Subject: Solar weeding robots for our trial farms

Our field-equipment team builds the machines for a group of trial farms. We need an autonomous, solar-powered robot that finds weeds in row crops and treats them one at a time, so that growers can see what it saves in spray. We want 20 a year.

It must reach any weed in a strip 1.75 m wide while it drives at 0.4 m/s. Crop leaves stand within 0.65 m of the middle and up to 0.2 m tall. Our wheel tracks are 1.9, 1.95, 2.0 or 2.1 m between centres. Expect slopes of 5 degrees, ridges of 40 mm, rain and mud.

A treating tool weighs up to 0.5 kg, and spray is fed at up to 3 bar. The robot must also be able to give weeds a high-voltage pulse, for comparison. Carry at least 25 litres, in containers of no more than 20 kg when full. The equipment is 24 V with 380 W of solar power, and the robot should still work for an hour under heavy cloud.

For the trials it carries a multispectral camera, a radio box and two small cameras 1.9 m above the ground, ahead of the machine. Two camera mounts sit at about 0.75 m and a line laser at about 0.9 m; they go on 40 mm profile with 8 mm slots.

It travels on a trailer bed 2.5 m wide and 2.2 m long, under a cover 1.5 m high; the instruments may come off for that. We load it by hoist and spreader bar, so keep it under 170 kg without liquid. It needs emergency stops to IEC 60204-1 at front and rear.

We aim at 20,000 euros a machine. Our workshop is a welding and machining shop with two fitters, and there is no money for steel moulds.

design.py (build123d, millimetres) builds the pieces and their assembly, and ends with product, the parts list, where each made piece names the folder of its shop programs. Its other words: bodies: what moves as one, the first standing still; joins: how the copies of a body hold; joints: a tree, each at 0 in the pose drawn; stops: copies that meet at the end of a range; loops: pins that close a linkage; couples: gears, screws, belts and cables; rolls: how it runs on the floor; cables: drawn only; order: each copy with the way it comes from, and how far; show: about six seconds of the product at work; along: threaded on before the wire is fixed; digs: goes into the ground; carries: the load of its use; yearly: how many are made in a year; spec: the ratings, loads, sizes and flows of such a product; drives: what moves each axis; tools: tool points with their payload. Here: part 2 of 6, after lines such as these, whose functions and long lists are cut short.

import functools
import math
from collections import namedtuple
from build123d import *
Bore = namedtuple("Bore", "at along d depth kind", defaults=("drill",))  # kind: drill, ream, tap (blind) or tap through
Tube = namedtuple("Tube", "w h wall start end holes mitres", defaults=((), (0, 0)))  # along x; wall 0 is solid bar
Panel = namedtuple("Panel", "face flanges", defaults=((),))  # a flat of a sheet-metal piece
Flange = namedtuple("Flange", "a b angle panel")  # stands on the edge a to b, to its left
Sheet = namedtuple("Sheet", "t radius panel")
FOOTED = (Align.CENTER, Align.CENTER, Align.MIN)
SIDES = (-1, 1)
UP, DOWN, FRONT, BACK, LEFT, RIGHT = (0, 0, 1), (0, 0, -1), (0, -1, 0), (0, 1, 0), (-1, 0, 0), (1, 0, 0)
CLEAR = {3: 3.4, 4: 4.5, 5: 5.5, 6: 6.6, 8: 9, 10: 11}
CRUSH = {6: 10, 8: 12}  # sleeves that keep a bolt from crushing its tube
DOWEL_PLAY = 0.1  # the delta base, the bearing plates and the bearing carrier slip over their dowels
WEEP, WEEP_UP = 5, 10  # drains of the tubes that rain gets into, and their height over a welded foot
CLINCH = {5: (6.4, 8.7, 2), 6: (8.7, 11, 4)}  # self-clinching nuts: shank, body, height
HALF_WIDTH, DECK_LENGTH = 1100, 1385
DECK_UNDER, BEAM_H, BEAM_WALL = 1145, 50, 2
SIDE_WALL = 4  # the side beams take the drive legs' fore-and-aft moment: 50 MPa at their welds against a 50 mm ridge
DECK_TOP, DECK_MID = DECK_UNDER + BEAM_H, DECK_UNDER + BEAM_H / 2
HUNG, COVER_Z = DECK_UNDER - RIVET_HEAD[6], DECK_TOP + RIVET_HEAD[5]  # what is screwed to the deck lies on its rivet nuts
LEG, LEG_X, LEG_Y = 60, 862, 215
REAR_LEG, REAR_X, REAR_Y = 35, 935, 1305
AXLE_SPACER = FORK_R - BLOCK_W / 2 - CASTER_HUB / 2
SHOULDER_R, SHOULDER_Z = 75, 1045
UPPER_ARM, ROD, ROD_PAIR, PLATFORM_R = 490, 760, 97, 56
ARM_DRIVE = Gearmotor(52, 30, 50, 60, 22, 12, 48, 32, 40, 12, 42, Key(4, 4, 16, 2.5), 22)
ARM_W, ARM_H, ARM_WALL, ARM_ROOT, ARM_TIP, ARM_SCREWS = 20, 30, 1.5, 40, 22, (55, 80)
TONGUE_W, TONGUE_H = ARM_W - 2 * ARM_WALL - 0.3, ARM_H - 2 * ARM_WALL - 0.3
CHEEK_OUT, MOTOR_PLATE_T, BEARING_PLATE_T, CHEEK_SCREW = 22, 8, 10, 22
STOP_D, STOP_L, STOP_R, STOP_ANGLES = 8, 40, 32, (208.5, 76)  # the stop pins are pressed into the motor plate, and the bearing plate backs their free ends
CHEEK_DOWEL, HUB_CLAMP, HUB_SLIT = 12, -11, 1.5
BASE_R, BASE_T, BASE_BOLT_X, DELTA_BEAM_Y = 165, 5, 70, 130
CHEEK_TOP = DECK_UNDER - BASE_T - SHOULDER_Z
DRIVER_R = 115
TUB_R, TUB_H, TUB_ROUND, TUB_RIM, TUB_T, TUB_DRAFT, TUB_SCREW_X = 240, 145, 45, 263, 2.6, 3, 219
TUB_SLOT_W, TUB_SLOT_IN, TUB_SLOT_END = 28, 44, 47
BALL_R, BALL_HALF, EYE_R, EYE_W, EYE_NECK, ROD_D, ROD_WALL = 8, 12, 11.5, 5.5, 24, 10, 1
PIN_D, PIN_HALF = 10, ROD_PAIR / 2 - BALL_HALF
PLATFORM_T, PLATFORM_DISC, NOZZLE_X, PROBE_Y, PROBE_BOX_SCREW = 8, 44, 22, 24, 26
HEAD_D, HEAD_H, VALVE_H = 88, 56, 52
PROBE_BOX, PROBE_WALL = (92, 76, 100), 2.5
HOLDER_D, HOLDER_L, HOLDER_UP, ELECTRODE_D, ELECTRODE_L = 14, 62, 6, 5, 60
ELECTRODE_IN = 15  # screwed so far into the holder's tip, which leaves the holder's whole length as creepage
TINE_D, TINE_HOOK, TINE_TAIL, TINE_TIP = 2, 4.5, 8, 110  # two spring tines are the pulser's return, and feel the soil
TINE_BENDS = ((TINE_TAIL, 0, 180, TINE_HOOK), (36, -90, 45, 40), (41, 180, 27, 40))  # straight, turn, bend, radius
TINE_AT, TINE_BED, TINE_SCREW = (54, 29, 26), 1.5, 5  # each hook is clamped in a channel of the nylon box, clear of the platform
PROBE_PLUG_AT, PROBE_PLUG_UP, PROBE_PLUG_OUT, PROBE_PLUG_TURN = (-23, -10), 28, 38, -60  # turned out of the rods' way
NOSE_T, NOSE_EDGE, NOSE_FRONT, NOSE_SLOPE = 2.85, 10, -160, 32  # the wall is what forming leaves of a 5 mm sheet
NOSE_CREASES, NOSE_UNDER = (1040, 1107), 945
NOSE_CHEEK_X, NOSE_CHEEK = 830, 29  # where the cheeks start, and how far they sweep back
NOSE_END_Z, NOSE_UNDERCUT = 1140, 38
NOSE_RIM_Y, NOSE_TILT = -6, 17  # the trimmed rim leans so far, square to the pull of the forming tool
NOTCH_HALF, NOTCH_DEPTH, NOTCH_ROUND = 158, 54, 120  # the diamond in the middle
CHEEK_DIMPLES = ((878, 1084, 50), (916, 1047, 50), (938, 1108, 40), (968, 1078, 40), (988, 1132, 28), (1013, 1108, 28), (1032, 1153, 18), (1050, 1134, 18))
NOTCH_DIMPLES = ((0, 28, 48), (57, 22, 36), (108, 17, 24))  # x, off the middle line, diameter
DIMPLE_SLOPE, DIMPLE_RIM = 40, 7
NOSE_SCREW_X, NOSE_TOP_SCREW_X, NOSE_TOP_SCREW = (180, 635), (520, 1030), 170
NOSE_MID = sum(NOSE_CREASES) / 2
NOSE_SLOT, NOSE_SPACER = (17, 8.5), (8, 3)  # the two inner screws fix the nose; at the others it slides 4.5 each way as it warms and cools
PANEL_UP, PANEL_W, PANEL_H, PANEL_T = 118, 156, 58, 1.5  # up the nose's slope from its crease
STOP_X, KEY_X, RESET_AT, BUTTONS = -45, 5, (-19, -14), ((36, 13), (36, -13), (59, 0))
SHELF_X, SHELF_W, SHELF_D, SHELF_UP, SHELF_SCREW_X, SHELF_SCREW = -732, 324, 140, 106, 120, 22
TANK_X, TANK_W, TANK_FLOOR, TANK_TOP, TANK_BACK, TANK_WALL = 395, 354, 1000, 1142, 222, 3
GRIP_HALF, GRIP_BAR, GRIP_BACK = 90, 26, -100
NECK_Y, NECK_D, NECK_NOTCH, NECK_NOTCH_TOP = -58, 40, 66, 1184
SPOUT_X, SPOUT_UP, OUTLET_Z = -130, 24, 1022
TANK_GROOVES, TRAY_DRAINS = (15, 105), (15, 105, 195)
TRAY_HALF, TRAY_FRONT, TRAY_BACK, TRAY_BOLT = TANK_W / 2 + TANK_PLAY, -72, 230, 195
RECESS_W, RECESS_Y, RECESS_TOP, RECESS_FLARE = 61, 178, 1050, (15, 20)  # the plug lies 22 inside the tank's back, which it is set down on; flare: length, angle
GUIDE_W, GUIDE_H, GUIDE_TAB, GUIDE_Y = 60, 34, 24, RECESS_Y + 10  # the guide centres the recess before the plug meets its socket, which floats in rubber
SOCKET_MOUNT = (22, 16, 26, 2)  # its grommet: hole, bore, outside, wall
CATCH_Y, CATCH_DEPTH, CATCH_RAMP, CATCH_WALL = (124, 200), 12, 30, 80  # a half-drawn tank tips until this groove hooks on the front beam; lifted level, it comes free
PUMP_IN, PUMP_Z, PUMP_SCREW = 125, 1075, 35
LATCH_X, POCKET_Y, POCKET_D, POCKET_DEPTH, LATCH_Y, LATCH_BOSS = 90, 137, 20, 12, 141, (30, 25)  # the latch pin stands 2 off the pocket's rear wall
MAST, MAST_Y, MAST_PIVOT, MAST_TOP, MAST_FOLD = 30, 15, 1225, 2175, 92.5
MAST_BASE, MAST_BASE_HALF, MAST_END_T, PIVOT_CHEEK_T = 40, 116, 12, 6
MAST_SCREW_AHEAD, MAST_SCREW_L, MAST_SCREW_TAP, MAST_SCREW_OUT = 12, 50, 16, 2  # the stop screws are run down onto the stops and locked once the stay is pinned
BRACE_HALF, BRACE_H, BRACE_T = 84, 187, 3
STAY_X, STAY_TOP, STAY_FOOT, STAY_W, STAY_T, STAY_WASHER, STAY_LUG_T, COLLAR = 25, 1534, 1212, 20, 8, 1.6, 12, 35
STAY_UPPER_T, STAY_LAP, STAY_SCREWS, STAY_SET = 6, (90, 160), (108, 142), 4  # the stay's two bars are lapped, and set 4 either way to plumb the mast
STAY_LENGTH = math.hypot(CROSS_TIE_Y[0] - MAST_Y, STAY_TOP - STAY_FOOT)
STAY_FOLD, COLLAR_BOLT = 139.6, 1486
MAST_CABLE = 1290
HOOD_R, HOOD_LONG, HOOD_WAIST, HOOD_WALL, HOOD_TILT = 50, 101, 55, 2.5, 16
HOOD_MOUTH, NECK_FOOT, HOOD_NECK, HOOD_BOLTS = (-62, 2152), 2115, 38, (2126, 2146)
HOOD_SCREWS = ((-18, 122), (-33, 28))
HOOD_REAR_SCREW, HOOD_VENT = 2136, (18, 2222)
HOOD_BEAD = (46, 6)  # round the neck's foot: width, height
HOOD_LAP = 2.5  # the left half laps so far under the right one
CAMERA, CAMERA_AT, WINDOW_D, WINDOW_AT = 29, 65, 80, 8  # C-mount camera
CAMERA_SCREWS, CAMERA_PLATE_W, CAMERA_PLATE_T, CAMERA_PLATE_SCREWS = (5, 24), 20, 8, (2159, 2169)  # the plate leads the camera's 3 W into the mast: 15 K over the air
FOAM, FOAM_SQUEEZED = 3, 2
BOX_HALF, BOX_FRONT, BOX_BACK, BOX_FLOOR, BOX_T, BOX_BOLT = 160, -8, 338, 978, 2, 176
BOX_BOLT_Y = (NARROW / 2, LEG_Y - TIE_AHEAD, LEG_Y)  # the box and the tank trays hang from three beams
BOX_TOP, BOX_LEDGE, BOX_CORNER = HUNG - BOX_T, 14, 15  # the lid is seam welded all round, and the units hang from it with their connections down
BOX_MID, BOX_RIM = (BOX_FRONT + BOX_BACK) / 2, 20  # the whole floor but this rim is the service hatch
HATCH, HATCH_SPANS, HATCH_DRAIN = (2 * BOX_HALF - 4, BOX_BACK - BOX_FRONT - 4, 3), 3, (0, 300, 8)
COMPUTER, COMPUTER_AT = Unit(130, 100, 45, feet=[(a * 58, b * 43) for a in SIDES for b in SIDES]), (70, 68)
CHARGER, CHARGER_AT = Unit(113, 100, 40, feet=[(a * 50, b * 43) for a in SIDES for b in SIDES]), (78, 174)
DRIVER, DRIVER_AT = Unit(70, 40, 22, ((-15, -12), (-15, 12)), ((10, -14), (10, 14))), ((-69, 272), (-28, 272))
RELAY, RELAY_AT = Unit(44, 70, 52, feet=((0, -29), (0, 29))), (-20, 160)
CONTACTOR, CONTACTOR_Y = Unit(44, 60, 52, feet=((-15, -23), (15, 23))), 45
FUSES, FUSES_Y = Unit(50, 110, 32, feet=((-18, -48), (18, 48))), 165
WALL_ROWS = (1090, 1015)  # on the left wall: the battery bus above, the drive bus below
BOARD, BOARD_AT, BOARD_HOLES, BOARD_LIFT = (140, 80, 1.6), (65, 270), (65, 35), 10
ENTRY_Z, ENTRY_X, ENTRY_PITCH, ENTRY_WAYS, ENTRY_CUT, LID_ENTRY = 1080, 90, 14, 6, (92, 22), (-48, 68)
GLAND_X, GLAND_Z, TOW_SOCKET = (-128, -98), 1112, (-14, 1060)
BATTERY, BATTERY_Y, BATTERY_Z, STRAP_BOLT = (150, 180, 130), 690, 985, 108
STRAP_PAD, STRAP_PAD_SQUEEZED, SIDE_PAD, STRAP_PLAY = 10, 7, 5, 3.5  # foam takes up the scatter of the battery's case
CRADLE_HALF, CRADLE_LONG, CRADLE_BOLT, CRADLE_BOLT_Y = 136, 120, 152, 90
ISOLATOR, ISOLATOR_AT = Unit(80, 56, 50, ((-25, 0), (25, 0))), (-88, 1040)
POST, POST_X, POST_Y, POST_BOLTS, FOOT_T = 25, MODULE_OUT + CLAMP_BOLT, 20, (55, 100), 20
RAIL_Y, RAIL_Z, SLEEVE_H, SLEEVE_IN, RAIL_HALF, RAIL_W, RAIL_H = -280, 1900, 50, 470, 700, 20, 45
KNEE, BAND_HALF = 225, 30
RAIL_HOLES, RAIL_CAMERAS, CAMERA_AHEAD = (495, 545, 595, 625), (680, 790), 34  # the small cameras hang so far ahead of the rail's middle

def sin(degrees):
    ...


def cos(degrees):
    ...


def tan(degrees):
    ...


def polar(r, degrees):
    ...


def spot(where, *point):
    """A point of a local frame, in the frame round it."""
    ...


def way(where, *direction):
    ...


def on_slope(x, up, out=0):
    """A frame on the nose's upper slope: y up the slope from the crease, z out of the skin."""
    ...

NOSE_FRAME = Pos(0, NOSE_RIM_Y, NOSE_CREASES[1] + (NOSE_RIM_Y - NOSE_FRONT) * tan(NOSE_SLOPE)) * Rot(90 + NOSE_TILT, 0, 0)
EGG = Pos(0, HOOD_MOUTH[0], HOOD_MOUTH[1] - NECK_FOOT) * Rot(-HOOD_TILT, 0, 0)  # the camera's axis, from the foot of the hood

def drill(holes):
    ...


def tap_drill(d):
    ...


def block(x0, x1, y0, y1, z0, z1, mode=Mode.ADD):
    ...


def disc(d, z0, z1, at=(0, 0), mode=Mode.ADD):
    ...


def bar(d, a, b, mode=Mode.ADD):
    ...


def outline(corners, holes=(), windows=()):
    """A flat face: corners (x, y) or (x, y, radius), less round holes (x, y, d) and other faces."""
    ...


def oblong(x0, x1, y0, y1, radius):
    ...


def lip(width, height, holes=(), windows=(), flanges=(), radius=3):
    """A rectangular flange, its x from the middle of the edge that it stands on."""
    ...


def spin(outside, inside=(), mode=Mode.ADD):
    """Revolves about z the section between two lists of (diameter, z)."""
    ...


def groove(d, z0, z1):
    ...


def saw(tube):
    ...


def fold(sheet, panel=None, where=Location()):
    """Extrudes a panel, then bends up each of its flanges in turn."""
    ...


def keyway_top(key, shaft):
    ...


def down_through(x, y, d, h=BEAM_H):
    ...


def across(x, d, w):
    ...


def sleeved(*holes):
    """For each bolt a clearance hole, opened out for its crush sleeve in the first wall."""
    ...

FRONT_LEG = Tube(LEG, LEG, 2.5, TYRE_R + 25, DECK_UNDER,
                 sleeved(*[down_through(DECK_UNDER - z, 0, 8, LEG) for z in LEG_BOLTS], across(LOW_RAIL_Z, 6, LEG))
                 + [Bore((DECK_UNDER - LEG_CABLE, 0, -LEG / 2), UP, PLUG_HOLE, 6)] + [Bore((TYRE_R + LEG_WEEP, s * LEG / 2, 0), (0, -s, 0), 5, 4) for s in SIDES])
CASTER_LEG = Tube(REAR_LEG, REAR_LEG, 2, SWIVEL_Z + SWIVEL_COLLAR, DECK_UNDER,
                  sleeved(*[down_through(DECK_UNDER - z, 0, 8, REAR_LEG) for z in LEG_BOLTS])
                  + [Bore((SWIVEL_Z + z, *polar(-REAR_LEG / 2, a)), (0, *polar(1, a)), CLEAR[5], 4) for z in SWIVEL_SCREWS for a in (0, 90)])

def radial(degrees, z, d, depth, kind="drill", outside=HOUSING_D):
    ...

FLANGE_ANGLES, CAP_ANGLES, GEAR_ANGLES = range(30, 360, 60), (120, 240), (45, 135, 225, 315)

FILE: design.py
SPACER_TUBE = (25, 2, AXLE_SPACER)  # diameter, wall, length
ROD_TUBE = (ROD_D, ROD_WALL, ROD - 2 * EYE_NECK)


def round_tube(d, wall, length):
    with BuildPart() as tube:
        with BuildSketch():
            Circle(d / 2)
            Circle(d / 2 - wall, mode=Mode.SUBTRACT)
        extrude(amount=length)
    return tube.part


def make_axle_spacer():
    return round_tube(*SPACER_TUBE)


# Crush sleeves: bolt, and the length from a tube's outer face to its far wall
CRUSH_SLEEVES = {"Deck sleeve": (8, BEAM_H - BEAM_WALL), "Hanger sleeve": (6, BEAM_H - BEAM_WALL), "Front leg sleeve": (8, LEG - FRONT_LEG.wall),
                 "Caster leg sleeve": (8, REAR_LEG - CASTER_LEG.wall), "Low rail sleeve": (6, LEG - FRONT_LEG.wall), "Gantry sleeve": (6, POST - 2), "Side beam sleeve": (6, BEAM_H - SIDE_WALL)}


def crush_tube(name):
    bolt, length = CRUSH_SLEEVES[name]
    return CRUSH[bolt], 1.5, length


def make_deck_sleeve():
    return round_tube(*crush_tube("Deck sleeve"))


def make_hanger_sleeve():
    return round_tube(*crush_tube("Hanger sleeve"))


def make_side_beam_sleeve():
    return round_tube(*crush_tube("Side beam sleeve"))


def make_front_leg_sleeve():
    return round_tube(*crush_tube("Front leg sleeve"))


def make_caster_leg_sleeve():
    return round_tube(*crush_tube("Caster leg sleeve"))


def make_low_rail_sleeve():
    return round_tube(*crush_tube("Low rail sleeve"))


def make_gantry_sleeve():
    return round_tube(*crush_tube("Gantry sleeve"))


# Delta arms. A shoulder's frame has x along the level arm, y up and z along the axis, away from the motor

ARM_BEARINGS = (90, 210, 330)


def shoulder_frame(bearing):
    """From the middle of the base plate's underside."""
    return Rot(0, 0, bearing) * Pos(SHOULDER_R, 0, -CHEEK_TOP) * Rot(90, 0, 0)


def driver_frame(bearing):
    return Rot(0, 0, bearing + 60) * Pos(DRIVER_R, 0, 0) * Rot(180, 0, 0)


CHEEK_MIDS = (MOTOR_PLATE_T / 2 - CHEEK_OUT, CHEEK_OUT - BEARING_PLATE_T / 2)
BASE_DOWELS = [Bore((*spot(shoulder_frame(b), s * CHEEK_DOWEL, 0, CHEEK_MIDS[0])[:2], BASE_T), DOWN, 4 + DOWEL_PLAY, BASE_T + 1, "ream") for b in ARM_BEARINGS for s in SIDES]


def make_delta_base():
    with BuildPart() as base:
        with BuildSketch():
            Circle(BASE_R)
            Circle(32, mode=Mode.SUBTRACT)
            with GridLocations(2 * BASE_BOLT_X, 2 * DELTA_BEAM_Y, 2, 2):
                Circle(CLEAR[8] / 2, mode=Mode.SUBTRACT)
            for bearing in ARM_BEARINGS:
                with Locations(*[spot(shoulder_frame(bearing), s * CHEEK_SCREW, 0, z)[:2] for s in SIDES for z in CHEEK_MIDS]):
                    Circle(CLEAR[5] / 2, mode=Mode.SUBTRACT)
                with Locations(*[spot(driver_frame(bearing), *tap)[:2] for tap in DRIVER.taps]):
                    Circle(CLEAR[4] / 2, mode=Mode.SUBTRACT)
        extrude(amount=BASE_T)
        drill(BASE_DOWELS)
    return base.part


def cheek_taps(t):
    return [Bore((s * CHEEK_SCREW, CHEEK_TOP, t / 2), FRONT, 5, 13, "tap") for s in SIDES]


CHEEK = [(-39, -28, 12), (30, -28, 12), (30, CHEEK_TOP), (-30, CHEEK_TOP), (-39, 20, 30)]
CHEEK_DOWELS = [Bore((s * CHEEK_DOWEL, CHEEK_TOP, MOTOR_PLATE_T / 2), FRONT, 4, 9, "ream") for s in SIDES]
MOTOR_PLATE_HOLES = ([Bore((*polar(ARM_DRIVE.pcd / 2, a), MOTOR_PLATE_T), DOWN, CLEAR[5], MOTOR_PLATE_T) for a in GEAR_ANGLES]
                     + [Bore((*polar(STOP_R, a), MOTOR_PLATE_T), DOWN, STOP_D, MOTOR_PLATE_T, "ream") for a in STOP_ANGLES])


def make_motor_plate():
    with BuildPart() as plate:
        extrude(outline(CHEEK, [(0, 0, ARM_DRIVE.spigot)]), MOTOR_PLATE_T)
        drill(MOTOR_PLATE_HOLES + cheek_taps(MOTOR_PLATE_T) + CHEEK_DOWELS)
    return plate.part


ARM_SEAT, ARM_SEAT_DEPTH, ARM_SEAT_LIP = 27.99, 8, 24  # M7 fit for a 6001
BEARING_PLATE_HOLES = [Bore((*polar(STOP_R, 180 - a), BEARING_PLATE_T), DOWN, STOP_D + DOWEL_PLAY, BEARING_PLATE_T, "ream") for a in STOP_ANGLES]


def make_bearing_plate():
    with BuildPart() as plate:
        extrude(outline([(-x, *rest) for x, *rest in CHEEK], [(0, 0, ARM_SEAT_LIP)]), BEARING_PLATE_T)
        top = BEARING_PLATE_T
        spin([(ARM_SEAT, top - ARM_SEAT_DEPTH), (ARM_SEAT, top - 0.4), (ARM_SEAT + 0.8, top)], mode=Mode.SUBTRACT)
        drill(BEARING_PLATE_HOLES + cheek_taps(BEARING_PLATE_T))
    return plate.part


ARM_HUB_TAPS = ([Bore((x, -TONGUE_H / 2, 0), BACK, 5, 13, "tap") for x in ARM_SCREWS]
                + [Bore((HUB_CLAMP, -ARM_H / 2, 0), BACK, CLEAR[6], ARM_H / 2), Bore((HUB_CLAMP, ARM_H / 2, 0), FRONT, 6, ARM_H / 2, "tap through")])
HUB_TAIL, TONGUE_END = -38, ARM_SCREWS[1] + 14  # the tail meets the stop pins
ARM_HUB_HALF = [(HUB_TAIL, 6, 2), (-19.5, 6, 5.5), (-18.5, ARM_H / 2, 2), (ARM_ROOT - 8, ARM_H / 2), (ARM_ROOT - 3, TONGUE_H / 2, 6), (TONGUE_END - 2, TONGUE_H / 2), (TONGUE_END, TONGUE_H / 2 - 1)]
ARM_HUB = ARM_HUB_HALF + [(x, -y, *r) for x, y, *r in ARM_HUB_HALF[::-1]]


def make_arm_hub():
    key = ARM_DRIVE.key
    with BuildPart() as hub:
        extrude(outline(ARM_HUB, [(0, 0, ARM_DRIVE.shaft)]), TONGUE_W / 2, both=True)
        block(0, keyway_top(key, ARM_DRIVE.shaft), -key.w / 2, key.w / 2, -ARM_W, ARM_W, Mode.SUBTRACT)
        drill(ARM_HUB_TAPS)
        block(HUB_TAIL, 0, -HUB_SLIT / 2, HUB_SLIT / 2, -ARM_W, ARM_W, Mode.SUBTRACT)  # an M6 screw draws it shut and grips with 30 N m; the key clocks the arm
    return hub.part


HUB_SPACER = (16, 1.9, CHEEK_OUT - BEARING_PLATE_T - TONGUE_W / 2)  # the hub is set against it, and it against the bearing


def make_hub_spacer():
    return round_tube(*HUB_SPACER)


UPPER_ARM_TUBE = Tube(ARM_H, ARM_W, ARM_WALL, ARM_ROOT, UPPER_ARM - ARM_TIP, [Bore((x, -ARM_H / 2, 0), BACK, CLEAR[5], 4) for x in ARM_SCREWS])


def make_upper_arm():
    with BuildPart() as arm:
        saw(UPPER_ARM_TUBE)
        drill(UPPER_ARM_TUBE.holes)
    return arm.part


ELBOW_NOSE = 11
ELBOW_DOWEL = Bore((ELBOW_NOSE, 0, 0), LEFT, 3, 21, "ream")  # it centres the cross pin


def make_elbow_block():
    half = [(-ARM_TIP - 30, TONGUE_H / 2 - 1), (-ARM_TIP - 28, TONGUE_H / 2), (-ARM_TIP - 11, TONGUE_H / 2), (-ARM_TIP - 6, 9.5, 3.5), (-ARM_TIP, 9.5, 3.5),
            (-ARM_TIP, ARM_H / 2), (6 - ARM_TIP, ARM_H / 2), (ELBOW_NOSE, 8.5, 5)]  # the relieved shoulder butts on the tube
    with BuildPart() as elbow:
        extrude(outline(half + [(x, -y, *r) for x, y, *r in half[::-1]], [(0, 0, PIN_D)]), TONGUE_W / 2, both=True)
        drill([ELBOW_DOWEL])
    return elbow.part


PIN_FIT = PIN_D - 0.04
PIN_TAPS = [Bore((0, 0, s * PIN_HALF), (0, 0, -s), 4, 10, "tap") for s in SIDES] + [radial(0, 0, ELBOW_DOWEL.d, PIN_D + 1, "ream", PIN_D)]


def make_elbow_pin():
    with BuildPart() as pin:
        disc(PIN_FIT, -PIN_HALF, PIN_HALF)
        drill(PIN_TAPS)
    return pin.part


def make_forearm_rod():
    return round_tube(*ROD_TUBE)


PLATFORM_TAPS = [Bore(spot(Rot(0, 0, b), PLATFORM_R, s * PIN_HALF, 0), way(Rot(0, 0, b), 0, -s, 0), 4, 10, "tap") for b in ARM_BEARINGS for s in SIDES]
PLATFORM_HOLES = ([Bore((s * NOZZLE_X, 0, PLATFORM_T / 2), DOWN, 8.5, PLATFORM_T) for s in SIDES]
                  + [Bore((s * PROBE_BOX_SCREW, -PROBE_BOX_SCREW, PLATFORM_T / 2), DOWN, CLEAR[3], PLATFORM_T) for s in SIDES]
                  + [Bore((0, PROBE_Y, PLATFORM_T / 2), DOWN, 12, PLATFORM_T)])


def make_platform():
    tee = [(PLATFORM_DISC - 6, -26, 4), (PLATFORM_R - 5, -26, 4), (PLATFORM_R - 5, -PIN_HALF), (PLATFORM_R + 5, -PIN_HALF)]
    arm = tee + [(x, -y, *r) for x, y, *r in tee[::-1]] + [(*polar(PLATFORM_DISC + 4, 60), 30)]
    with BuildPart() as platform:
        extrude(outline([(*spot(Rot(0, 0, b), x, y)[:2], *r) for b in ARM_BEARINGS for x, y, *r in arm]), PLATFORM_T / 2, both=True)
        drill(PLATFORM_HOLES + PLATFORM_TAPS)
    return platform.part


HEAD_OUTSIDE = [(HEAD_D - 1, 0), (HEAD_D, 0.5), (HEAD_D, HEAD_H - 2), (HEAD_D - 4, HEAD_H)]
HEAD_BORE, LEAD_Y = HEAD_D - 8, -20
HEAD_HOLES = [Bore((0, 0, HEAD_H), DOWN, 10.5, 6), Bore((0, LEAD_Y, HEAD_H), DOWN, 4.5, 6)]


def make_head_cover():
    with BuildPart() as cover:
        spin(HEAD_OUTSIDE)
        disc(HEAD_BORE, 0, VALVE_H, mode=Mode.SUBTRACT)
        drill(HEAD_HOLES)
    return cover.part


PULSER_SCREWS = (52, 80)
PROBE_HOSE_HOLE = 10  # for a grommet
PROBE_PLUG = Pos(*PROBE_PLUG_AT, PROBE_BOX[2]) * Rot(0, 0, PROBE_PLUG_TURN)


def tine_frame(s):
    """The middle of a tine's hook, with x out of the box's side."""
    return Pos(s * TINE_AT[0], *TINE_AT[1:]) * Rot(0, 0, 90 - 90 * s)


def make_probe_box():
    w, d, h = PROBE_BOX
    wall, bed, channel = w / 2 - TINE_AT[0], -TINE_D / 2, TINE_HOOK + TINE_D / 2 + 0.2
    boss = outline([(wall, -16), (bed + TINE_BED, -16), (bed + TINE_BED, 8), (wall, 18)])
    with BuildPart() as box:
        Box(w, d, h, align=FOOTED)
        chamfer(box.edges().filter_by(Axis.Y).group_by(Axis.Z)[-1], 12)
        offset(amount=-PROBE_WALL, openings=box.faces().sort_by(Axis.Z)[0])
        for s in SIDES:
            block(s * PROBE_BOX_SCREW - 5, s * PROBE_BOX_SCREW + 5, -d / 2 + 1, 5 - PROBE_BOX_SCREW, 0, 14)
            disc(2.3, 0, 14, (s * PROBE_BOX_SCREW, -PROBE_BOX_SCREW), Mode.SUBTRACT)
            extrude(tine_frame(s) * (Plane.XZ * boss), d / 2 - TINE_AT[1], both=True)
            with Locations(tine_frame(s)):
                block(bed, TINE_D, -channel, channel, -17, channel, Mode.SUBTRACT)
                drill([Bore((bed, 0, 0), LEFT, CLEAR[TINE_SCREW], bed - wall + PROBE_WALL + 1)])
        drill([Bore((0, 0, h), DOWN, PROBE_HOSE_HOLE, 4), Bore((*PROBE_PLUG_AT, h), DOWN, 12.4, 4)] + [Bore((0, d / 2, z), FRONT, CLEAR[4], 4) for z in PULSER_SCREWS])
    return box.part


TINE_START = Plane((0, -TINE_HOOK, -TINE_TAIL), x_dir=BACK, z_dir=UP)  # z along the wire, x toward its first bend


def make_return_tine():
    at = TINE_START.location
    with BuildPart() as tine:
        with BuildLine() as path:
            for straight, turn, bend, radius in TINE_BENDS:
                Line(at.position, spot(at, 0, 0, straight))
                centre = at * Pos(0, 0, straight) * Rot(0, 0, turn) * Pos(radius, 0, 0)
                start, middle, at = (centre * Rot(0, angle, 0) * Pos(-radius, 0, 0) for angle in (0, bend / 2, bend))
                ThreePointArc(start.position, middle.position, at.position)
            Line(at.position, spot(at, 0, 0, TINE_TIP))
        with BuildSketch(TINE_START):
            Circle(TINE_D / 2)
        sweep(path=path.wire())
    return tine.part


HOLDER_TOP, HOLDER_BORE = PLATFORM_T + HOLDER_UP, tap_drill(ELECTRODE_D)  # the insulated high-voltage lead is potted in this bore
HOLDER_OUTSIDE = [(10, -HOLDER_L), (HOLDER_D, 4 - HOLDER_L), (HOLDER_D, 0), (11.9, 0), (11.9, HOLDER_TOP - 0.5), (10.9, HOLDER_TOP)]
HOLDER_GROOVE = (9, PLATFORM_T, PLATFORM_T + 1.2)  # DIN 6799
HOLDER_TAPS = [Bore((0, 0, -HOLDER_L), UP, ELECTRODE_D, ELECTRODE_IN + 2, "tap")]


def make_probe_holder():
    with BuildPart() as holder:
        spin(HOLDER_OUTSIDE)
        groove(*HOLDER_GROOVE)
        disc(HOLDER_BORE, -HOLDER_L, HOLDER_TOP, mode=Mode.SUBTRACT)
        drill(HOLDER_TAPS)
    return holder.part


def tub_line(t, rim):
    """The tub's section as (diameter, z, radius), t off its inside; z runs from the flange into the bowl."""
    wall = lambda z: 2 * (TUB_R - TUB_T + t / cos(TUB_DRAFT) - z * tan(TUB_DRAFT))
    floor = TUB_H - TUB_T + t
    return [(2 * rim, t), (wall(t), t, 8 - t), (wall(floor), floor, TUB_ROUND - TUB_T + t), (0, floor)]


TUB_HOLES = [Bore((a * TUB_SCREW_X, b * DELTA_BEAM_Y, TUB_T), DOWN, 6, TUB_T + 1) for a in SIDES for b in SIDES]
TUB_PORT = Bore((0, 0, TUB_H), DOWN, 20, TUB_T + 1)  # for the hose and the lead, and as a drain


def make_delta_tub():
    with BuildPart() as tub:
        spin(tub_line(TUB_T, TUB_RIM), tub_line(0, TUB_RIM))
        with BuildSketch(Plane.XY.offset(TUB_SLOT_END)):
            with PolarLocations(TUB_SLOT_IN + TUB_R / 2, 3, ARM_BEARINGS[0]):
                SlotOverall(TUB_R, TUB_SLOT_W)
        extrude(amount=TUB_H, mode=Mode.SUBTRACT)
        drill(TUB_HOLES + [TUB_PORT])
    return tub.part


# Nose and tanks, laid out in the robot's frame

def nose_facets():
    """A point and the outward normal of each facet."""
    low, high = NOSE_CREASES
    facets = [((0, NOSE_FRONT, 0), FRONT), ((0, NOSE_FRONT, high), (0, -sin(NOSE_SLOPE), cos(NOSE_SLOPE))),
              ((0, NOSE_FRONT, low), (0, -sin(NOSE_SLOPE), -cos(NOSE_SLOPE))), ((0, 0, NOSE_UNDER), DOWN)]
    for s in SIDES:
        facets += [((s * NOSE_CHEEK_X, NOSE_FRONT, 0), (s * sin(NOSE_CHEEK), -cos(NOSE_CHEEK), 0)),
                   ((s * HALF_WIDTH, 0, NOSE_END_Z), (s * sin(NOSE_UNDERCUT), 0, -cos(NOSE_UNDERCUT))),
                   (spot(NOSE_FRAME, s * HALF_WIDTH, 0, 0), way(NOSE_FRAME, s * cos(3), 0, sin(3)))]
    return facets


def nose_dimples():
    """Centre and radius of the ball that shapes each dimple."""
    slant = math.degrees(math.atan2(NOTCH_DEPTH, NOTCH_HALF))
    places = [(Vector(s * x, NOSE_FRONT + (x - NOSE_CHEEK_X) * tan(NOSE_CHEEK), z), Vector(s * sin(NOSE_CHEEK), -cos(NOSE_CHEEK), 0), d) for s in SIDES for x, z, d in CHEEK_DIMPLES]
    for x, off, d in NOTCH_DIMPLES:
        y = NOSE_FRONT + NOTCH_DEPTH - (x * tan(slant) if x else NOTCH_ROUND * (1 / cos(slant) - 1))
        places += [(Vector(s * x, y, NOSE_MID + row * off), Vector(-s * sin(slant), -cos(slant), 0).normalized(), d) for s in (SIDES if x else (0,)) for row in SIDES]
    return [(point + normal * (d / 2 - 1) / tan(DIMPLE_SLOPE), (d / 2 - 1) / sin(DIMPLE_SLOPE)) for point, normal, d in places]


@functools.cache
def nose_skin(inset):
    """The solid nose, inset from its outside, in the frame of its forming tool."""
    with BuildPart() as skin:
        with Locations(NOSE_FRAME * Pos(0, 0, -40)):
            Box(2 * HALF_WIDTH + 100, 1000, 400, align=FOOTED)
        for point, normal in nose_facets():
            split(bisect_by=Plane(point, z_dir=normal).offset(-inset), keep=Keep.BOTTOM)
        root = NOSE_FRONT + NOTCH_DEPTH + inset * math.hypot(NOTCH_DEPTH, NOTCH_HALF) / NOTCH_HALF
        notch = outline([(-2 * NOTCH_HALF, root - 2 * NOTCH_DEPTH), (2 * NOTCH_HALF, root - 2 * NOTCH_DEPTH), (0, root, NOTCH_ROUND + inset)])
        extrude(notch, 2 * DECK_TOP, mode=Mode.SUBTRACT)
        back = skin.faces().sort_by(Axis((0, 0, 0), way(NOSE_FRAME, *UP)))[0]
        fillet([e for e in skin.edges() if e not in back.edges() and not (e.geom_type == GeomType.LINE and abs(e.center().X) < 50 and abs((e % 0).Z) > 0.99)], NOSE_EDGE - inset)
        dimples = nose_dimples()
        for radius in sorted({r for _, r in dimples}):
            with Locations(*[centre for centre, r in dimples if r == radius]):
                Sphere(radius + inset, rotation=(0, 0, -90), mode=Mode.SUBTRACT)
            fillet(skin.edges(Select.NEW), DIMPLE_RIM - inset)
    return NOSE_FRAME.inverse() * skin.part


def nose_hole(where, d):
    local = NOSE_FRAME.inverse() * where
    return Bore(spot(local, 0, 0, 0), way(local, *DOWN), d, NOSE_T + 2)


def nose_screws():
    """The seats of the two fixed screws, of the sliding ones in front, and of those on top."""
    fixed, front = ([Pos(s * x, NOSE_FRONT, NOSE_MID) * Rot(90, 0, 0) for s in SIDES] for x in NOSE_SCREW_X)
    return fixed, front, [on_slope(s * x, NOSE_TOP_SCREW) for s in SIDES for x in NOSE_TOP_SCREW_X]


def nose_slot():
    with BuildSketch() as slot:
        SlotOverall(*NOSE_SLOT)
    return slot.face()


PANEL_HOLES = [(STOP_X, 0, 22.3), (KEY_X, 0, 22.3)] + [(x, y, 12.2) for x, y in (RESET_AT, *BUTTONS)]  # IEC 60947 22 mm fixing holes
NOSE_HOLES = ([nose_hole(p, 8) for p in nose_screws()[0]]
              + [nose_hole(on_slope(x, PANEL_UP + y), d) for x, y, d in PANEL_HOLES]
              + [nose_hole(on_slope(SHELF_X + s * SHELF_SCREW_X, SHELF_UP + SHELF_SCREW), CLEAR[5]) for s in SIDES])


def tank_opening(side):
    """The opening and the filler's notch, seen from the front as x and z."""
    sizes = ((TRAY_HALF, TANK_FLOOR - 3, TANK_TOP + 3), (NECK_NOTCH / 2, TANK_TOP - 9, NECK_NOTCH_TOP))
    return [outline(oblong(side * TANK_X - half, side * TANK_X + half, low, high, 11)) for half, low, high in sizes]


HATCH_NOTCH_LEAN, HATCH_NOTCH_DEPTH = 20, 80
HATCH_NOTCH = NOSE_FRAME.inverse() * Pos(0, BOX_FRONT - 2, NOSE_UNDER) * Rot(90 + NOSE_TILT + HATCH_NOTCH_LEAN, 0, 0) * Pos(0, 0, 3)


def hatch_notch():  # the service hatch comes down through it, and a key goes up to the box's front screws
    return outline(oblong(-BOX_BOLT - 14, BOX_BOLT + 14, -80, 0, 11))


def make_nose():
    with BuildPart() as nose:
        add(nose_skin(0))
        split(bisect_by=Plane.XY)
        add(nose_skin(NOSE_T), mode=Mode.SUBTRACT)
        for opening in tank_opening(-1) + tank_opening(1):
            extrude(NOSE_FRAME.inverse() * (Plane.XZ * opening), -2 * NOSE_FRONT, mode=Mode.SUBTRACT)
        extrude(HATCH_NOTCH * hatch_notch(), -HATCH_NOTCH_DEPTH, mode=Mode.SUBTRACT)
        _, front, top = nose_screws()
        for seat in front + top:
            extrude(NOSE_FRAME.inverse() * seat * nose_slot(), NOSE_T + 2, both=True, mode=Mode.SUBTRACT)
        drill(NOSE_HOLES)
    return nose.part


def tank_catch(inset):
    """The room of the groove across the whole top."""
    (front, rear), floor, rise = CATCH_Y, TANK_TOP - CATCH_DEPTH - inset, 2 * CATCH_DEPTH
    front += CATCH_DEPTH / tan(CATCH_RAMP) - inset * tan(CATCH_RAMP / 2)
    rear -= CATCH_DEPTH / tan(CATCH_WALL) - inset * tan(CATCH_WALL / 2)
    section = [(front - rise / tan(CATCH_RAMP), floor + rise), (front, floor, 12 + inset), (rear, floor, 3 + inset), (rear + rise / tan(CATCH_WALL), floor + rise)]
    with BuildPart() as catch:
        extrude(Plane.YZ * outline(section), TANK_W, both=True)
    return catch.part


def tank_recess(inset):
    """The room round the coupling plug, open behind and below; its sizes hold at the guide's top edge."""
    (flare, angle), height = RECESS_FLARE, RECESS_TOP + inset - TANK_FLOOR + 1
    grow = inset + (OUTLET_Z + GUIDE_H / 2 - TANK_FLOOR + 1) * tan(1)
    x, y = RECESS_W / 2 + grow, TANK_BACK - flare - grow * tan(angle / 2)
    half = [(x, RECESS_Y - 20), (x, y, 20 - grow), (x + 2 * flare * tan(angle), y + 2 * flare)]
    with BuildPart() as recess:
        extrude(Pos(0, 0, TANK_FLOOR - 1) * outline(half + [(-x, *rest) for x, *rest in half[::-1]]), height, taper=1)
        split(bisect_by=Plane((0, RECESS_Y - inset, 0), z_dir=BACK))
        fillet([e for e in recess.edges() if e.center().Y < y + 2 * flare - 2 and (e.center().Z > RECESS_TOP - 1 or e.center().Z > TANK_FLOOR and e.center().Y < RECESS_Y + 1)], 8 + inset)
    return recess.part

@functools.cache
def tank_skin(inset):
    """The solid tank, inset from its outside; its front is flush with the nose."""
    with BuildPart() as hand:  # the room round the handle
        bar_back, bar_under, far = NOSE_FRONT + GRIP_BAR - inset, NOSE_MID + inset, 2 * NOSE_FRONT
        section = [(far, NOSE_UNDER), (GRIP_BACK + inset, NOSE_UNDER), (GRIP_BACK + inset, DECK_TOP), (bar_back, DECK_TOP), (bar_back, bar_under, 9 - inset), (far, bar_under)]
        extrude(Plane.YZ * outline(section), GRIP_HALF + inset, both=True)
        fillet([e for e in hand.edges() if abs(e.center().X) > 1 and e.center().Y > far + 1 and NOSE_UNDER + 1 < e.center().Z < DECK_TOP - 1], 12 + inset)
    with BuildPart() as pocket:  # for the latch pin of either tray
        spin([(POCKET_D + 0.3 + 2 * inset, -1), (POCKET_D - 0.7 + 2 * inset, POCKET_DEPTH + inset, 4 + inset)])
    with BuildPart() as skin:
        block(inset - TANK_W / 2, TANK_W / 2 - inset, NOSE_FRONT + inset, TANK_BACK - inset, TANK_FLOOR + inset, TANK_TOP - inset)
        for point, normal in nose_facets()[1:3]:
            split(bisect_by=Plane(point, z_dir=normal).offset(-inset), keep=Keep.BOTTOM)
        fillet(skin.edges(), 9 - inset)
        for room, radius in ((hand.part, 6), (tank_recess(inset), 6), (tank_catch(inset), 3.5)):
            add(room, mode=Mode.SUBTRACT)
            fillet(skin.edges(Select.NEW), radius - inset)
        for y in TANK_GROOVES:  # they stiffen the flats
            for z in (TANK_FLOOR - 15, TANK_TOP + 15):
                r = 20 + inset
                revolve(Pos(0, y, z) * outline([(-150 - inset, 0), (150 + inset, 0), (150 + inset, r, r - 1), (-150 - inset, r, r - 1)]), Axis((0, y, z), RIGHT), mode=Mode.SUBTRACT)
        add([Pos(s * LATCH_X, POCKET_Y, TANK_FLOOR) * pocket.part for s in SIDES], mode=Mode.SUBTRACT)
        fillet(skin.edges(Select.NEW), 3.5 - inset)
    return skin.part


SPOUT = on_slope(SPOUT_X, SPOUT_UP)  # a stoppered hole for pouring out; the tank breathes through its filler cap
TANK_HOLES = [Bore((0, NECK_Y, TANK_TOP), DOWN, NECK_D, 6), Bore((0, RECESS_Y, OUTLET_Z), FRONT, 12, 6), Bore(spot(SPOUT, 0, 0, 0), way(SPOUT, *DOWN), 12, 6)]


def make_tank():
    with BuildPart() as tank:
        add(tank_skin(0))
        add(tank_skin(TANK_WALL), mode=Mode.SUBTRACT)
        drill(TANK_HOLES)
    return tank.part


def tray_sheet(side):
    """The tank's cradle; x from the tank's middle, y as on the robot, z = 0 under the floor."""
    half, back, root = TRAY_HALF - 2, TRAY_BACK - 2, TANK_FLOOR + 2
    end, top, tab_y = back - 3, HUNG - 4 - root, NOSE_FRONT + NOSE_T + 4
    middle, tab_z, seat = (TRAY_FRONT + end) / 2, NOSE_MID - root, (BOX_BOLT_Y[0] - 15, BOX_BOLT_Y[-1] + 10)

    def wall(hand):
        turn = lambda points: [(-hand * (y - middle), *rest) for y, *rest in points]
        edge = lambda a, b: turn([a, b])[::-hand]
        reach = abs(NOSE_SCREW_X[hand == side] - TANK_X) - TRAY_HALF - 4
        face = outline(turn([(TRAY_FRONT, 0), (end, 0), (end, top), (seat[0], top), (seat[0], top - 6), (TRAY_FRONT, tab_z + 15, 10),
                             (tab_y, tab_z + 15), (tab_y, tab_z - 15), (tab_y + 14, tab_z - 15), (TRAY_FRONT, 14)]))
        hanger = lip(seat[1] - seat[0], 19, [(-hand * (y - sum(seat) / 2), TRAY_BOLT - TRAY_HALF - 4, CLEAR[6]) for y in BOX_BOLT_Y])
        return Panel(face, [Flange(*edge((tab_y, tab_z - 15), (tab_y, tab_z + 15)), -90, lip(30, reach + 11, [(0, reach, CLINCH[6][0])])),
                            Flange(*edge((seat[0], top), (seat[1], top)), -90, hanger)])

    holes = [(-side * PUMP_IN + s * PUMP_SCREW, PUMP_Z - root, CLEAR[5]) for s in SIDES]
    window = Pos(0, OUTLET_Z - root) * outline([(a * (GUIDE_W / 2 + 0.3), b * (GUIDE_TAB / 2 + 0.2)) for a, b in ((-1, -1), (1, -1), (1, 1), (-1, 1))])
    drains = [(s * 120, y, 20) for s in SIDES for y in TRAY_DRAINS]
    floor = outline([(-half, TRAY_FRONT), (half, TRAY_FRONT), (half, back), (-half, back)], drains + [(-side * LATCH_X, LATCH_Y, 17)])
    return Sheet(2, 2, Panel(floor, [
        Flange((-half, TRAY_FRONT), (-half, end), 90, wall(-1)), Flange((half, end), (half, TRAY_FRONT), 90, wall(1)),
        Flange((3 - half, back), (half - 3, back), 90, lip(2 * half - 6, 105, holes, [window], radius=6)), Flange((half - 6, TRAY_FRONT), (6 - half, TRAY_FRONT), -145, lip(2 * half - 12, 22))]))


def left_tank_tray_sheet():
    return tray_sheet(-1)


def right_tank_tray_sheet():
    return tray_sheet(1)


def make_right_tank_tray():
    with BuildPart() as tray:
        fold(right_tank_tray_sheet())
    return tray.part


def make_left_tank_tray():
    with BuildPart() as tray:
        mirror(make_right_tank_tray(), Plane.YZ)
    return tray.part


def tank_guide_sheet():
    """A U that carries the socket; the tabs on its legs are welded into the window of the tray's back."""
    x, y, tab, leg = GUIDE_W / 2 - 4, GUIDE_H / 2, GUIDE_TAB / 2, TRAY_BACK - GUIDE_Y - 4
    half = [(y, 0), (y, leg), (tab, leg), (tab, leg + 2)]
    side = Panel(outline(half + [(-a, b) for a, b in half[::-1]]))
    return Sheet(2, 2, Panel(outline([(-x, -y), (x, -y), (x, y), (-x, y)], [(0, 0, SOCKET_MOUNT[0])]), [Flange((s * x, s * y), (s * x, -s * y), 90, side) for s in SIDES]))


def make_tank_guide():
    with BuildPart() as guide:
        fold(tank_guide_sheet())
    return guide.part


LATCH_PITCH, LATCH_TAPS = 1.5, [Bore((0, 0, LATCH_BOSS[1]), DOWN, 16, LATCH_BOSS[1] + 1, "tap through")]


def make_latch_boss():
    with BuildPart() as boss:
        disc(LATCH_BOSS[0], 0, LATCH_BOSS[1])
        drill(LATCH_TAPS)
    return boss.part


def make_control_panel():
    with BuildPart() as panel:
        with BuildSketch():
            SlotOverall(PANEL_W, PANEL_H)
            for x, y, d in PANEL_HOLES:
                with Locations((x, y)):
                    Circle(d / 2, mode=Mode.SUBTRACT)
        extrude(amount=PANEL_T)
    return panel.part


# Mast: its x runs up from the ground, its y forward, its z to the right

MAST_FOOT = MAST_PIVOT + MAST_BASE / 2
MAST_TUBE = Tube(MAST, MAST, 2, MAST_FOOT, MAST_TOP,
                 [down_through(z, 0, d, MAST) for z, d in [(STAY_TOP, 8.5), (COLLAR_BOLT, CLEAR[6]), *[(z, CLEAR[4]) for z in HOOD_BOLTS]]]
                 + [Bore((z, -MAST / 2, 0), BACK, d, 5) for z, d in ((MAST_CABLE, 12), (HOOD_REAR_SCREW, 3.3))]
                 + [Bore((z, MAST / 2, 0), FRONT, CLEAR[4], 5) for z in CAMERA_PLATE_SCREWS])
MAST_COLLAR = Tube(COLLAR, COLLAR, 2.3, STAY_TOP - 60, STAY_TOP + 12, [down_through(STAY_TOP, 0, 8.1, COLLAR), down_through(COLLAR_BOLT, 0, CLEAR[6], COLLAR)])
MAST_BEAM = Tube(MAST_BASE, MAST_BASE, 3, MAST_END_T - MAST_BASE_HALF, MAST_BASE_HALF - MAST_END_T, [down_through(0, 0, 6, MAST_BASE)])  # drained


def make_mast_tube():
    with BuildPart() as piece:
        saw(MAST_TUBE)
        drill(MAST_TUBE.holes)
    return piece.part


def make_mast_collar():
    with BuildPart() as collar:
        saw(MAST_COLLAR)
        drill(MAST_COLLAR.holes)
    return collar.part


def make_mast_beam():
    with BuildPart() as beam:
        saw(MAST_BEAM)
        drill(MAST_BEAM.holes)
    return beam.part


MAST_END_TAPS = [Bore((0, 0, MAST_END_T), DOWN, 8, MAST_END_T + 1, "tap through"),
                 Bore((MAST_BASE / 2, MAST_SCREW_AHEAD, MAST_END_T / 2), LEFT, CLEAR[6], MAST_BASE - MAST_SCREW_TAP),
                 Bore((-MAST_BASE / 2, MAST_SCREW_AHEAD, MAST_END_T / 2), RIGHT, 6, MAST_SCREW_TAP, "tap through")]


def make_mast_end():
    half = MAST_BASE / 2
    with BuildPart() as end:
        extrude(outline([(-half, -half, half - 1), *oblong(-half, half, -half, half, 2)[1:]]), MAST_END_T)  # the round corner swings over the stop
        drill(MAST_END_TAPS)
    return end.part


def make_mast_brace():
    half = [(MAST / 2, BRACE_H), (BRACE_HALF, 0), (BRACE_HALF - 20, 0), (MAST / 2, BRACE_H - 55, 3)]
    with BuildPart() as brace:
        extrude(outline(half + [(-x, *rest) for x, *rest in half[::-1]]), BRACE_T)
    return brace.part


STAY_TAPS = [Bore((x, 0, STAY_UPPER_T), DOWN, 5, STAY_UPPER_T + 1, "tap through") for x in STAY_SCREWS]


def make_mast_stay():
    with BuildPart() as stay:
        extrude(outline(oblong(STAY_LAP[0], STAY_LENGTH + 12, -STAY_W / 2, STAY_W / 2, 9), [(STAY_LENGTH, 0, 8.3)]), STAY_UPPER_T)
        drill(STAY_TAPS)
    return stay.part


def make_stay_foot():
    half = STAY_W / 2
    with BuildPart() as foot:
        extrude(outline([(-12, -half, 9), (STAY_LAP[1], -half, 2), (STAY_LAP[1], half, 2), (-12, half, 9)], [(0, 0, 8.3)]), STAY_T)
        with BuildSketch():
            with Locations(*[(x, 0) for x in STAY_SCREWS]):
                SlotCenterToCenter(2 * STAY_SET, 6.4)
        extrude(amount=STAY_T, mode=Mode.SUBTRACT)
    return foot.part


def egg(inset):
    """The hood's pod, along the camera's axis from its mouth."""
    with BuildPart() as pod:
        with BuildSketch(Plane.XZ):
            with Locations((0, HOOD_WAIST)):
                Ellipse(HOOD_R - inset, HOOD_LONG - inset)
            with Locations((0, -inset)):
                Rectangle(2 * HOOD_R, 3 * HOOD_LONG, align=(Align.MIN, Align.MIN), mode=Mode.INTERSECT)
        revolve(axis=Axis.Z)
    return pod.part


def hood_neck(inset):
    rows = [(0, 0, HOOD_NECK, 6), (MAST_TOP - NECK_FOOT + 2, 0, HOOD_NECK, 6), (112, -1, HOOD_NECK - 4, 10), (160, -19, 22, 8)]  # height, y, width, corner
    with BuildPart() as neck:
        for z, y, width, corner in rows:
            with BuildSketch(Plane((0, y, z))):
                RectangleRounded(width - 2 * inset, width - 2 * inset, max(corner - inset, 1))
        loft(ruled=True)
    return neck.part


VENT_AT = (0, HOOD_VENT[0], HOOD_VENT[1] - NECK_FOOT)


@functools.cache
def hood():
    with BuildPart() as room:  # a rib across the pod holds the window
        add(egg(HOOD_WALL))
        disc(3 * HOOD_R, WINDOW_AT - 3, WINDOW_AT + 5, mode=Mode.SUBTRACT)
        disc(WINDOW_D - 6, 0, 20)
        disc(WINDOW_D + 0.8, WINDOW_AT, WINDOW_AT + 2.6)
        for y, z in HOOD_SCREWS:
            bar(11, (-HOOD_R, y, z), (HOOD_R, y, z), Mode.SUBTRACT)
    with BuildPart() as bead:
        with BuildSketch():
            RectangleRounded(HOOD_BEAD[0], HOOD_BEAD[0], 10)
        extrude(amount=HOOD_BEAD[1])
        chamfer(bead.edges().group_by(Axis.Z)[-1], 3.5)
    with BuildPart() as shell:
        add(EGG * egg(0))
        add(hood_neck(0))
        add(bead.part)
        bar(12, Vector(VENT_AT) - (0, 4, 0), VENT_AT)
        add(EGG * room.part, mode=Mode.SUBTRACT)
        add(hood_neck(6), mode=Mode.SUBTRACT)
        block(-MAST / 2, MAST / 2, -MAST / 2 - 0.5, MAST / 2, -1, MAST_TOP - NECK_FOOT, Mode.SUBTRACT)  # the rear screw draws the mast against the socket's back
        drill([Bore((HOOD_NECK / 2, 0, z - NECK_FOOT), LEFT, CLEAR[4], HOOD_NECK + 0.5) for z in HOOD_BOLTS]
              + [Bore((0, HOOD_NECK / 2, HOOD_REAR_SCREW - NECK_FOOT), FRONT, CLEAR[4], 5), Bore(VENT_AT, FRONT, 6.2, 9)]
              + [Bore((0, -MAST / 2, z - NECK_FOOT), FRONT, 9, 3) for z in CAMERA_PLATE_SCREWS])
    return shell.part


def hood_core(inset):
    """All that lies left of the seam, and the lap's tongue so far under the skin."""
    with BuildPart() as core:
        add(EGG * egg(inset))
        add(hood_neck(inset))
        block(HOOD_LAP, 200, -200, 200, -10, 300, Mode.SUBTRACT)
        block(-200, 0, -200, 200, -10, 300)
    return core.part


HOOD_LAND = 6  # under the heads of the screws that close the pod


def make_left_hood():
    with BuildPart() as half:
        add(hood())
        add(hood_core(HOOD_WALL / 2 + 0.15), mode=Mode.INTERSECT)
        drill([Bore(spot(EGG, HOOD_LAP, y, z), LEFT, 2.3, 15) for y, z in HOOD_SCREWS])
    return half.part


def make_right_hood():
    with BuildPart() as half:
        add(hood())
        add(hood_core(HOOD_WALL / 2 - 0.15), mode=Mode.SUBTRACT)
        drill([Bore(spot(EGG, x, y, z), RIGHT, d, HOOD_R) for y, z in HOOD_SCREWS for x, d in ((0, CLEAR[3]), (HOOD_LAND + 0.5, 7))])
    return half.part


# The camera plate's x runs to the rear and its y up from the foot of the hood
CAMERA_PLATE_FRAME, MAST_INSIDE = Plane.YZ.location, MAST_TUBE.wall - MAST / 2
CAMERA_SEAT = CAMERA_PLATE_FRAME.inverse() * EGG * Pos(0, CAMERA / 2, CAMERA_AT)
CAMERA_PLATE_HOLES = ([Bore((MAST_INSIDE, z - NECK_FOOT, 0), RIGHT, 4, CAMERA_PLATE_T + 1, "tap through") for z in CAMERA_PLATE_SCREWS]
                      + [Bore(spot(CAMERA_SEAT, 0, 0, z), way(CAMERA_SEAT, *BACK), CLEAR[3], CAMERA_PLATE_T + 1) for z in CAMERA_SCREWS])


def make_camera_plate():
    """Cranked from the inside of the mast's front wall to the camera's side; both faces are bedded in thermal paste."""
    t, low, knee = CAMERA_PLATE_T, CAMERA_PLATE_SCREWS[0] - NECK_FOOT - 7, MAST_TOP - NECK_FOOT + 4
    on_seat = lambda out, along, radius: (*spot(CAMERA_SEAT, 0, out, along)[:2], radius)
    side = [(MAST_INSIDE, low, 1), (MAST_INSIDE + t, low, 1), (MAST_INSIDE + t, knee + 3, 14), on_seat(t, -2, 6), on_seat(t, CAMERA, 1), on_seat(0, CAMERA, 1), on_seat(0, -6, 10), (MAST_INSIDE, knee, 6)]
    with BuildPart() as plate:
        extrude(outline(side), CAMERA_PLATE_W / 2, both=True)
        drill(CAMERA_PLATE_HOLES)
    return plate.part


# Electronics box: x and y as on the robot, z = 0 under the floor

def on_lid(at, turn=0):
    """A frame that faces down from the lid."""
    return Pos(*at, BOX_TOP) * Rot(0, 180, 0) * Rot(0, 0, turn)


def on_wall(y, z):
    return Pos(-BOX_HALF, y, z) * Rot(0, 90, 0)


def unit_studs(units):
    return [where * Pos(*foot, -BOX_T) for _, unit, where in units for foot in unit.feet]


LID_UNITS = [("Computer", COMPUTER, on_lid(COMPUTER_AT)), ("Solar charger", CHARGER, on_lid(CHARGER_AT, 180)), ("Safety relay", RELAY, on_lid(RELAY_AT)),
             *[("Servo driver", DRIVER, on_lid(at, -90)) for at in DRIVER_AT]]
WALL_UNITS = [("Drive fuse block", FUSES, on_wall(FUSES_Y, WALL_ROWS[1])), ("Fuse block", FUSES, on_wall(FUSES_Y, WALL_ROWS[0])),
              *[("Contactor", CONTACTOR, on_wall(CONTACTOR_Y, z)) for z in WALL_ROWS[::-1]]]
BOARD_FRAME, BOARD_POSTS = on_lid(BOARD_AT), [(a * BOARD_HOLES[0], b * BOARD_HOLES[1]) for a in (-1, 0, 1) for b in SIDES]
LID_STUDS, WALL_STUDS = {4: unit_studs(LID_UNITS), 3: [BOARD_FRAME * Pos(*at, -BOX_T) for at in BOARD_POSTS]}, unit_studs(WALL_UNITS)


def hatch_edge(inset=0):
    x, y = (size / 2 - inset for size in HATCH[:2])
    return oblong(-x, x, BOX_MID - y, BOX_MID + y, 10)


def hatch_points():
    corners = [Vector(x, y) for x, y, _ in hatch_edge(BOX_RIM / 2)]
    return [tuple(a + (b - a) * k / HATCH_SPANS)[:2] for a, b in zip(corners, corners[1:] + corners[:1]) for k in range(HATCH_SPANS)]


def make_service_hatch():
    with BuildPart() as hatch:
        extrude(outline(hatch_edge(), [(*at, CLEAR[5]) for at in hatch_points()] + [HATCH_DRAIN]), HATCH[2])
    return hatch.part


def make_hatch_gasket():
    with BuildPart() as gasket:
        extrude(outline(hatch_edge(), [(*at, 11) for at in hatch_points()], [outline(hatch_edge(BOX_RIM))]), FOAM)
    return gasket.part


def entry_cut(x, y):
    return outline(oblong(x - ENTRY_CUT[0] / 2, x + ENTRY_CUT[0] / 2, y - ENTRY_CUT[1] / 2, y + ENTRY_CUT[1] / 2, 8))


def electronics_box_sheet():
    half, front, back, root = BOX_HALF - 2, BOX_FRONT + 2, BOX_BACK - 2, BOX_FLOOR + 2
    middle, length, height = (front + back) / 2, back - front - 2, BOX_TOP - 4 - root
    holes = [(*at, CLINCH[5][0]) for at in hatch_points()]
    wall = lambda width, ledge, *openings: lip(width, height, *openings, flanges=[Flange((-width / 2, height), (width / 2, height), -90, ledge)])

    def side_wall(hand):
        hanger = lip(length, 21, [(-hand * (y - middle), BOX_BOLT - BOX_HALF - 4, CLEAR[6]) for y in BOX_BOLT_Y])
        return wall(length, hanger, [(seat.position.Y - middle, seat.position.Z - root, 4) for seat in WALL_STUDS if hand < 0])

    def end_wall(entries, ports=()):
        return wall(2 * half - 2, lip(2 * half - 2, BOX_LEDGE - 4), [(x, z - root, d) for x, z, d in ports], [entry_cut(x, ENTRY_Z - root) for x in entries])

    rear = end_wall([-ENTRY_X, ENTRY_X], [(x, GLAND_Z, 16.2) for x in GLAND_X] + [(*TOW_SOCKET, 12.2)])
    return Sheet(BOX_T, 2, Panel(outline([(-half, front), (half, front), (half, back), (-half, back)], holes, [outline(hatch_edge(BOX_RIM))]), [
        Flange((half - 1, front), (1 - half, front), 90, end_wall([-ENTRY_X])), Flange((1 - half, back), (half - 1, back), 90, rear),
        Flange((-half, front + 1), (-half, back - 1), 90, side_wall(-1)), Flange((half, back - 1), (half, front + 1), 90, side_wall(1))]))


def make_electronics_box():
    with BuildPart() as piece:
        fold(electronics_box_sheet())
    return piece.part


def make_box_corner():  # an angle, seam welded into each corner
    with BuildPart() as corner:
        block(0, BOX_CORNER, 0, BOX_CORNER, BOX_FLOOR + 2, BOX_TOP)
        block(BOX_T, BOX_CORNER, BOX_T, BOX_CORNER, BOX_FLOOR, BOX_TOP, Mode.SUBTRACT)
    return corner.part


BOX_BOLTS = [(s * BOX_BOLT, y) for s in SIDES for y in BOX_BOLT_Y]


def make_box_lid():
    """Its edges lie flush with the box's flanges, for an edge weld."""
    half = BOX_HALF + 25
    studs = [(*tuple(seat.position)[:2], d) for d, seats in LID_STUDS.items() for seat in seats]
    with BuildPart() as lid:
        extrude(outline(oblong(-half, half, BOX_FRONT - BOX_LEDGE, BOX_BACK + BOX_LEDGE, 4), studs + [(*at, CLEAR[6]) for at in BOX_BOLTS], [entry_cut(*LID_ENTRY)]), BOX_T)
    return lid.part


def battery_cradle_sheet():
    """Open to the rear, where the battery slides out with its strap; y from the battery's middle, z = 0 under the floor."""
    half, long, root = CRADLE_HALF - 2, CRADLE_LONG, BATTERY_Z + 2
    width, height = 2 * long - 6, HUNG - 4 - root
    hanger = lip(width, 23, [(s * CRADLE_BOLT_Y, CRADLE_BOLT - CRADLE_HALF - 4, CLEAR[6]) for s in SIDES])
    wall = lip(width, height, flanges=[Flange((-width / 2, height), (width / 2, height), -90, hanger)])
    front = lip(2 * half - 6, 85, [(-ISOLATOR_AT[0] - x, ISOLATOR_AT[1] - root, CLEAR[4]) for x, _ in ISOLATOR.taps], radius=6)
    floor = outline([(-half, -long), (half, -long), (half, long), (-half, long)], [(0, s * STRAP_BOLT, CLEAR[5]) for s in SIDES])
    return Sheet(2, 2, Panel(floor, [Flange((s * half, s * width / 2), (s * half, -s * width / 2), 90, wall) for s in SIDES] + [
        Flange((half - 3, -long), (3 - half, -long), 90, front), Flange((3 - half, long), (half - 3, long), -90, lip(2 * half - 6, 10))]))


def make_battery_cradle():
    with BuildPart() as cradle:
        fold(battery_cradle_sheet())
    return cradle.part


def battery_strap_sheet():
    """z = 0 lies on the pad that it squeezes onto the battery."""
    width, half, wing, drop = 40, BATTERY[1] / 2 + STRAP_PLAY - 2, BATTERY[0] / 2 + STRAP_PLAY - 2, BATTERY[2] + STRAP_PAD_SQUEEZED - 6
    foot = Flange((-width / 2, drop), (width / 2, drop), 90, lip(width, 19, [(0, STRAP_BOLT - half - 6, CLINCH[5][0])]))
    side = [(width / 2, -half), (width / 2, -width / 2, 5), (wing, -width / 2), (wing, width / 2), (width / 2, width / 2, 5), (width / 2, half)]
    top = outline(side + [(-x, -y, *r) for x, y, *r in side])
    return Sheet(2, 2, Panel(top, [Flange((s * wing, s * width / 2), (s * wing, -s * width / 2), -90, lip(width, 30)) for s in SIDES]
                             + [Flange((-s * width / 2, s * half), (s * width / 2, s * half), -90, lip(width, drop, flanges=[foot])) for s in SIDES]))


def make_battery_strap():
    with BuildPart() as strap:
        fold(battery_strap_sheet())
    return strap.part


def make_control_board():
    with BuildPart() as board:
        with BuildSketch():
            Rectangle(*BOARD[:2])
            with Locations(*BOARD_POSTS):
                Circle(1.6, mode=Mode.SUBTRACT)
        extrude(amount=BOARD[2])
    return board.part


# Trial frame, in bare aluminium

GANTRY_FOOT = Tube(POST, FOOT_T, 0, 1, POST_BOLTS[1] + 14, [down_through(y, 0, CLEAR[6], FOOT_T) for y in POST_BOLTS])
GANTRY_POST = Tube(POST, POST, 2, DECK_TOP + FOOT_T, RAIL_Z + POST / 2, [Bore((DECK_TOP + FOOT_T + WEEP_UP, 0, POST / 2), DOWN, WEEP, 5)])  # drained
GANTRY_ARM = Tube(POST, POST, 2, RAIL_Y + POST / 2, POST_Y - POST / 2, [Bore((-40, 0, -POST / 2), UP, 4, 5)])  # vented
GANTRY_KNEE = Tube(20, 20, 2, 0, KNEE / cos(45), [Bore((40, 0, 10), DOWN, 4, 5)], (45, -45))
RAIL_SLEEVE = Tube(POST, SLEEVE_H, 2, SLEEVE_IN, HALF_WIDTH, sleeved(*[across(x, 6, POST) for x in RAIL_HOLES], *[down_through(x, 0, 6, SLEEVE_H) for x in RAIL_CAMERAS]))
TOP_RAIL = Tube(RAIL_W, RAIL_H, 2, -RAIL_HALF, RAIL_HALF,
                [across(s * x, CRUSH[6] + 0.5, RAIL_W) for s in SIDES for x in RAIL_HOLES] + [down_through(s * RAIL_CAMERAS[0], 0, CRUSH[6] + 0.5, RAIL_H) for s in SIDES])
RAIL_BAND = Tube(POST, SLEEVE_H, 2.3, -BAND_HALF, BAND_HALF)
CAMERA_BRACKET = Tube(20, 10, 0, -10, CAMERA_AHEAD + 10, [down_through(x, 0, CLEAR[6], 10) for x in (0, CAMERA_AHEAD)])


def make_gantry_foot():
    with BuildPart() as foot:
        saw(GANTRY_FOOT)
        drill(GANTRY_FOOT.holes)
    return foot.part


def make_gantry_post():
    with BuildPart() as post:
        saw(GANTRY_POST)
        drill(GANTRY_POST.holes)
    return post.part


def make_gantry_arm():
    with BuildPart() as arm:
        saw(GANTRY_ARM)
        drill(GANTRY_ARM.holes)
    return arm.part


def make_gantry_knee():
    with BuildPart() as knee:
        saw(GANTRY_KNEE)
        drill(GANTRY_KNEE.holes)
    return knee.part


def make_rail_sleeve():
    with BuildPart() as sleeve:
        saw(RAIL_SLEEVE)
        drill(RAIL_SLEEVE.holes)
    return sleeve.part


def make_top_rail():
    with BuildPart() as rail:
        saw(TOP_RAIL)
        drill(TOP_RAIL.holes)
    return rail.part


def make_rail_band():
    with BuildPart() as band:
        saw(RAIL_BAND)
    return band.part


def make_camera_bracket():
    with BuildPart() as bracket:
        saw(CAMERA_BRACKET)
        drill(CAMERA_BRACKET.holes)
    return bracket.part
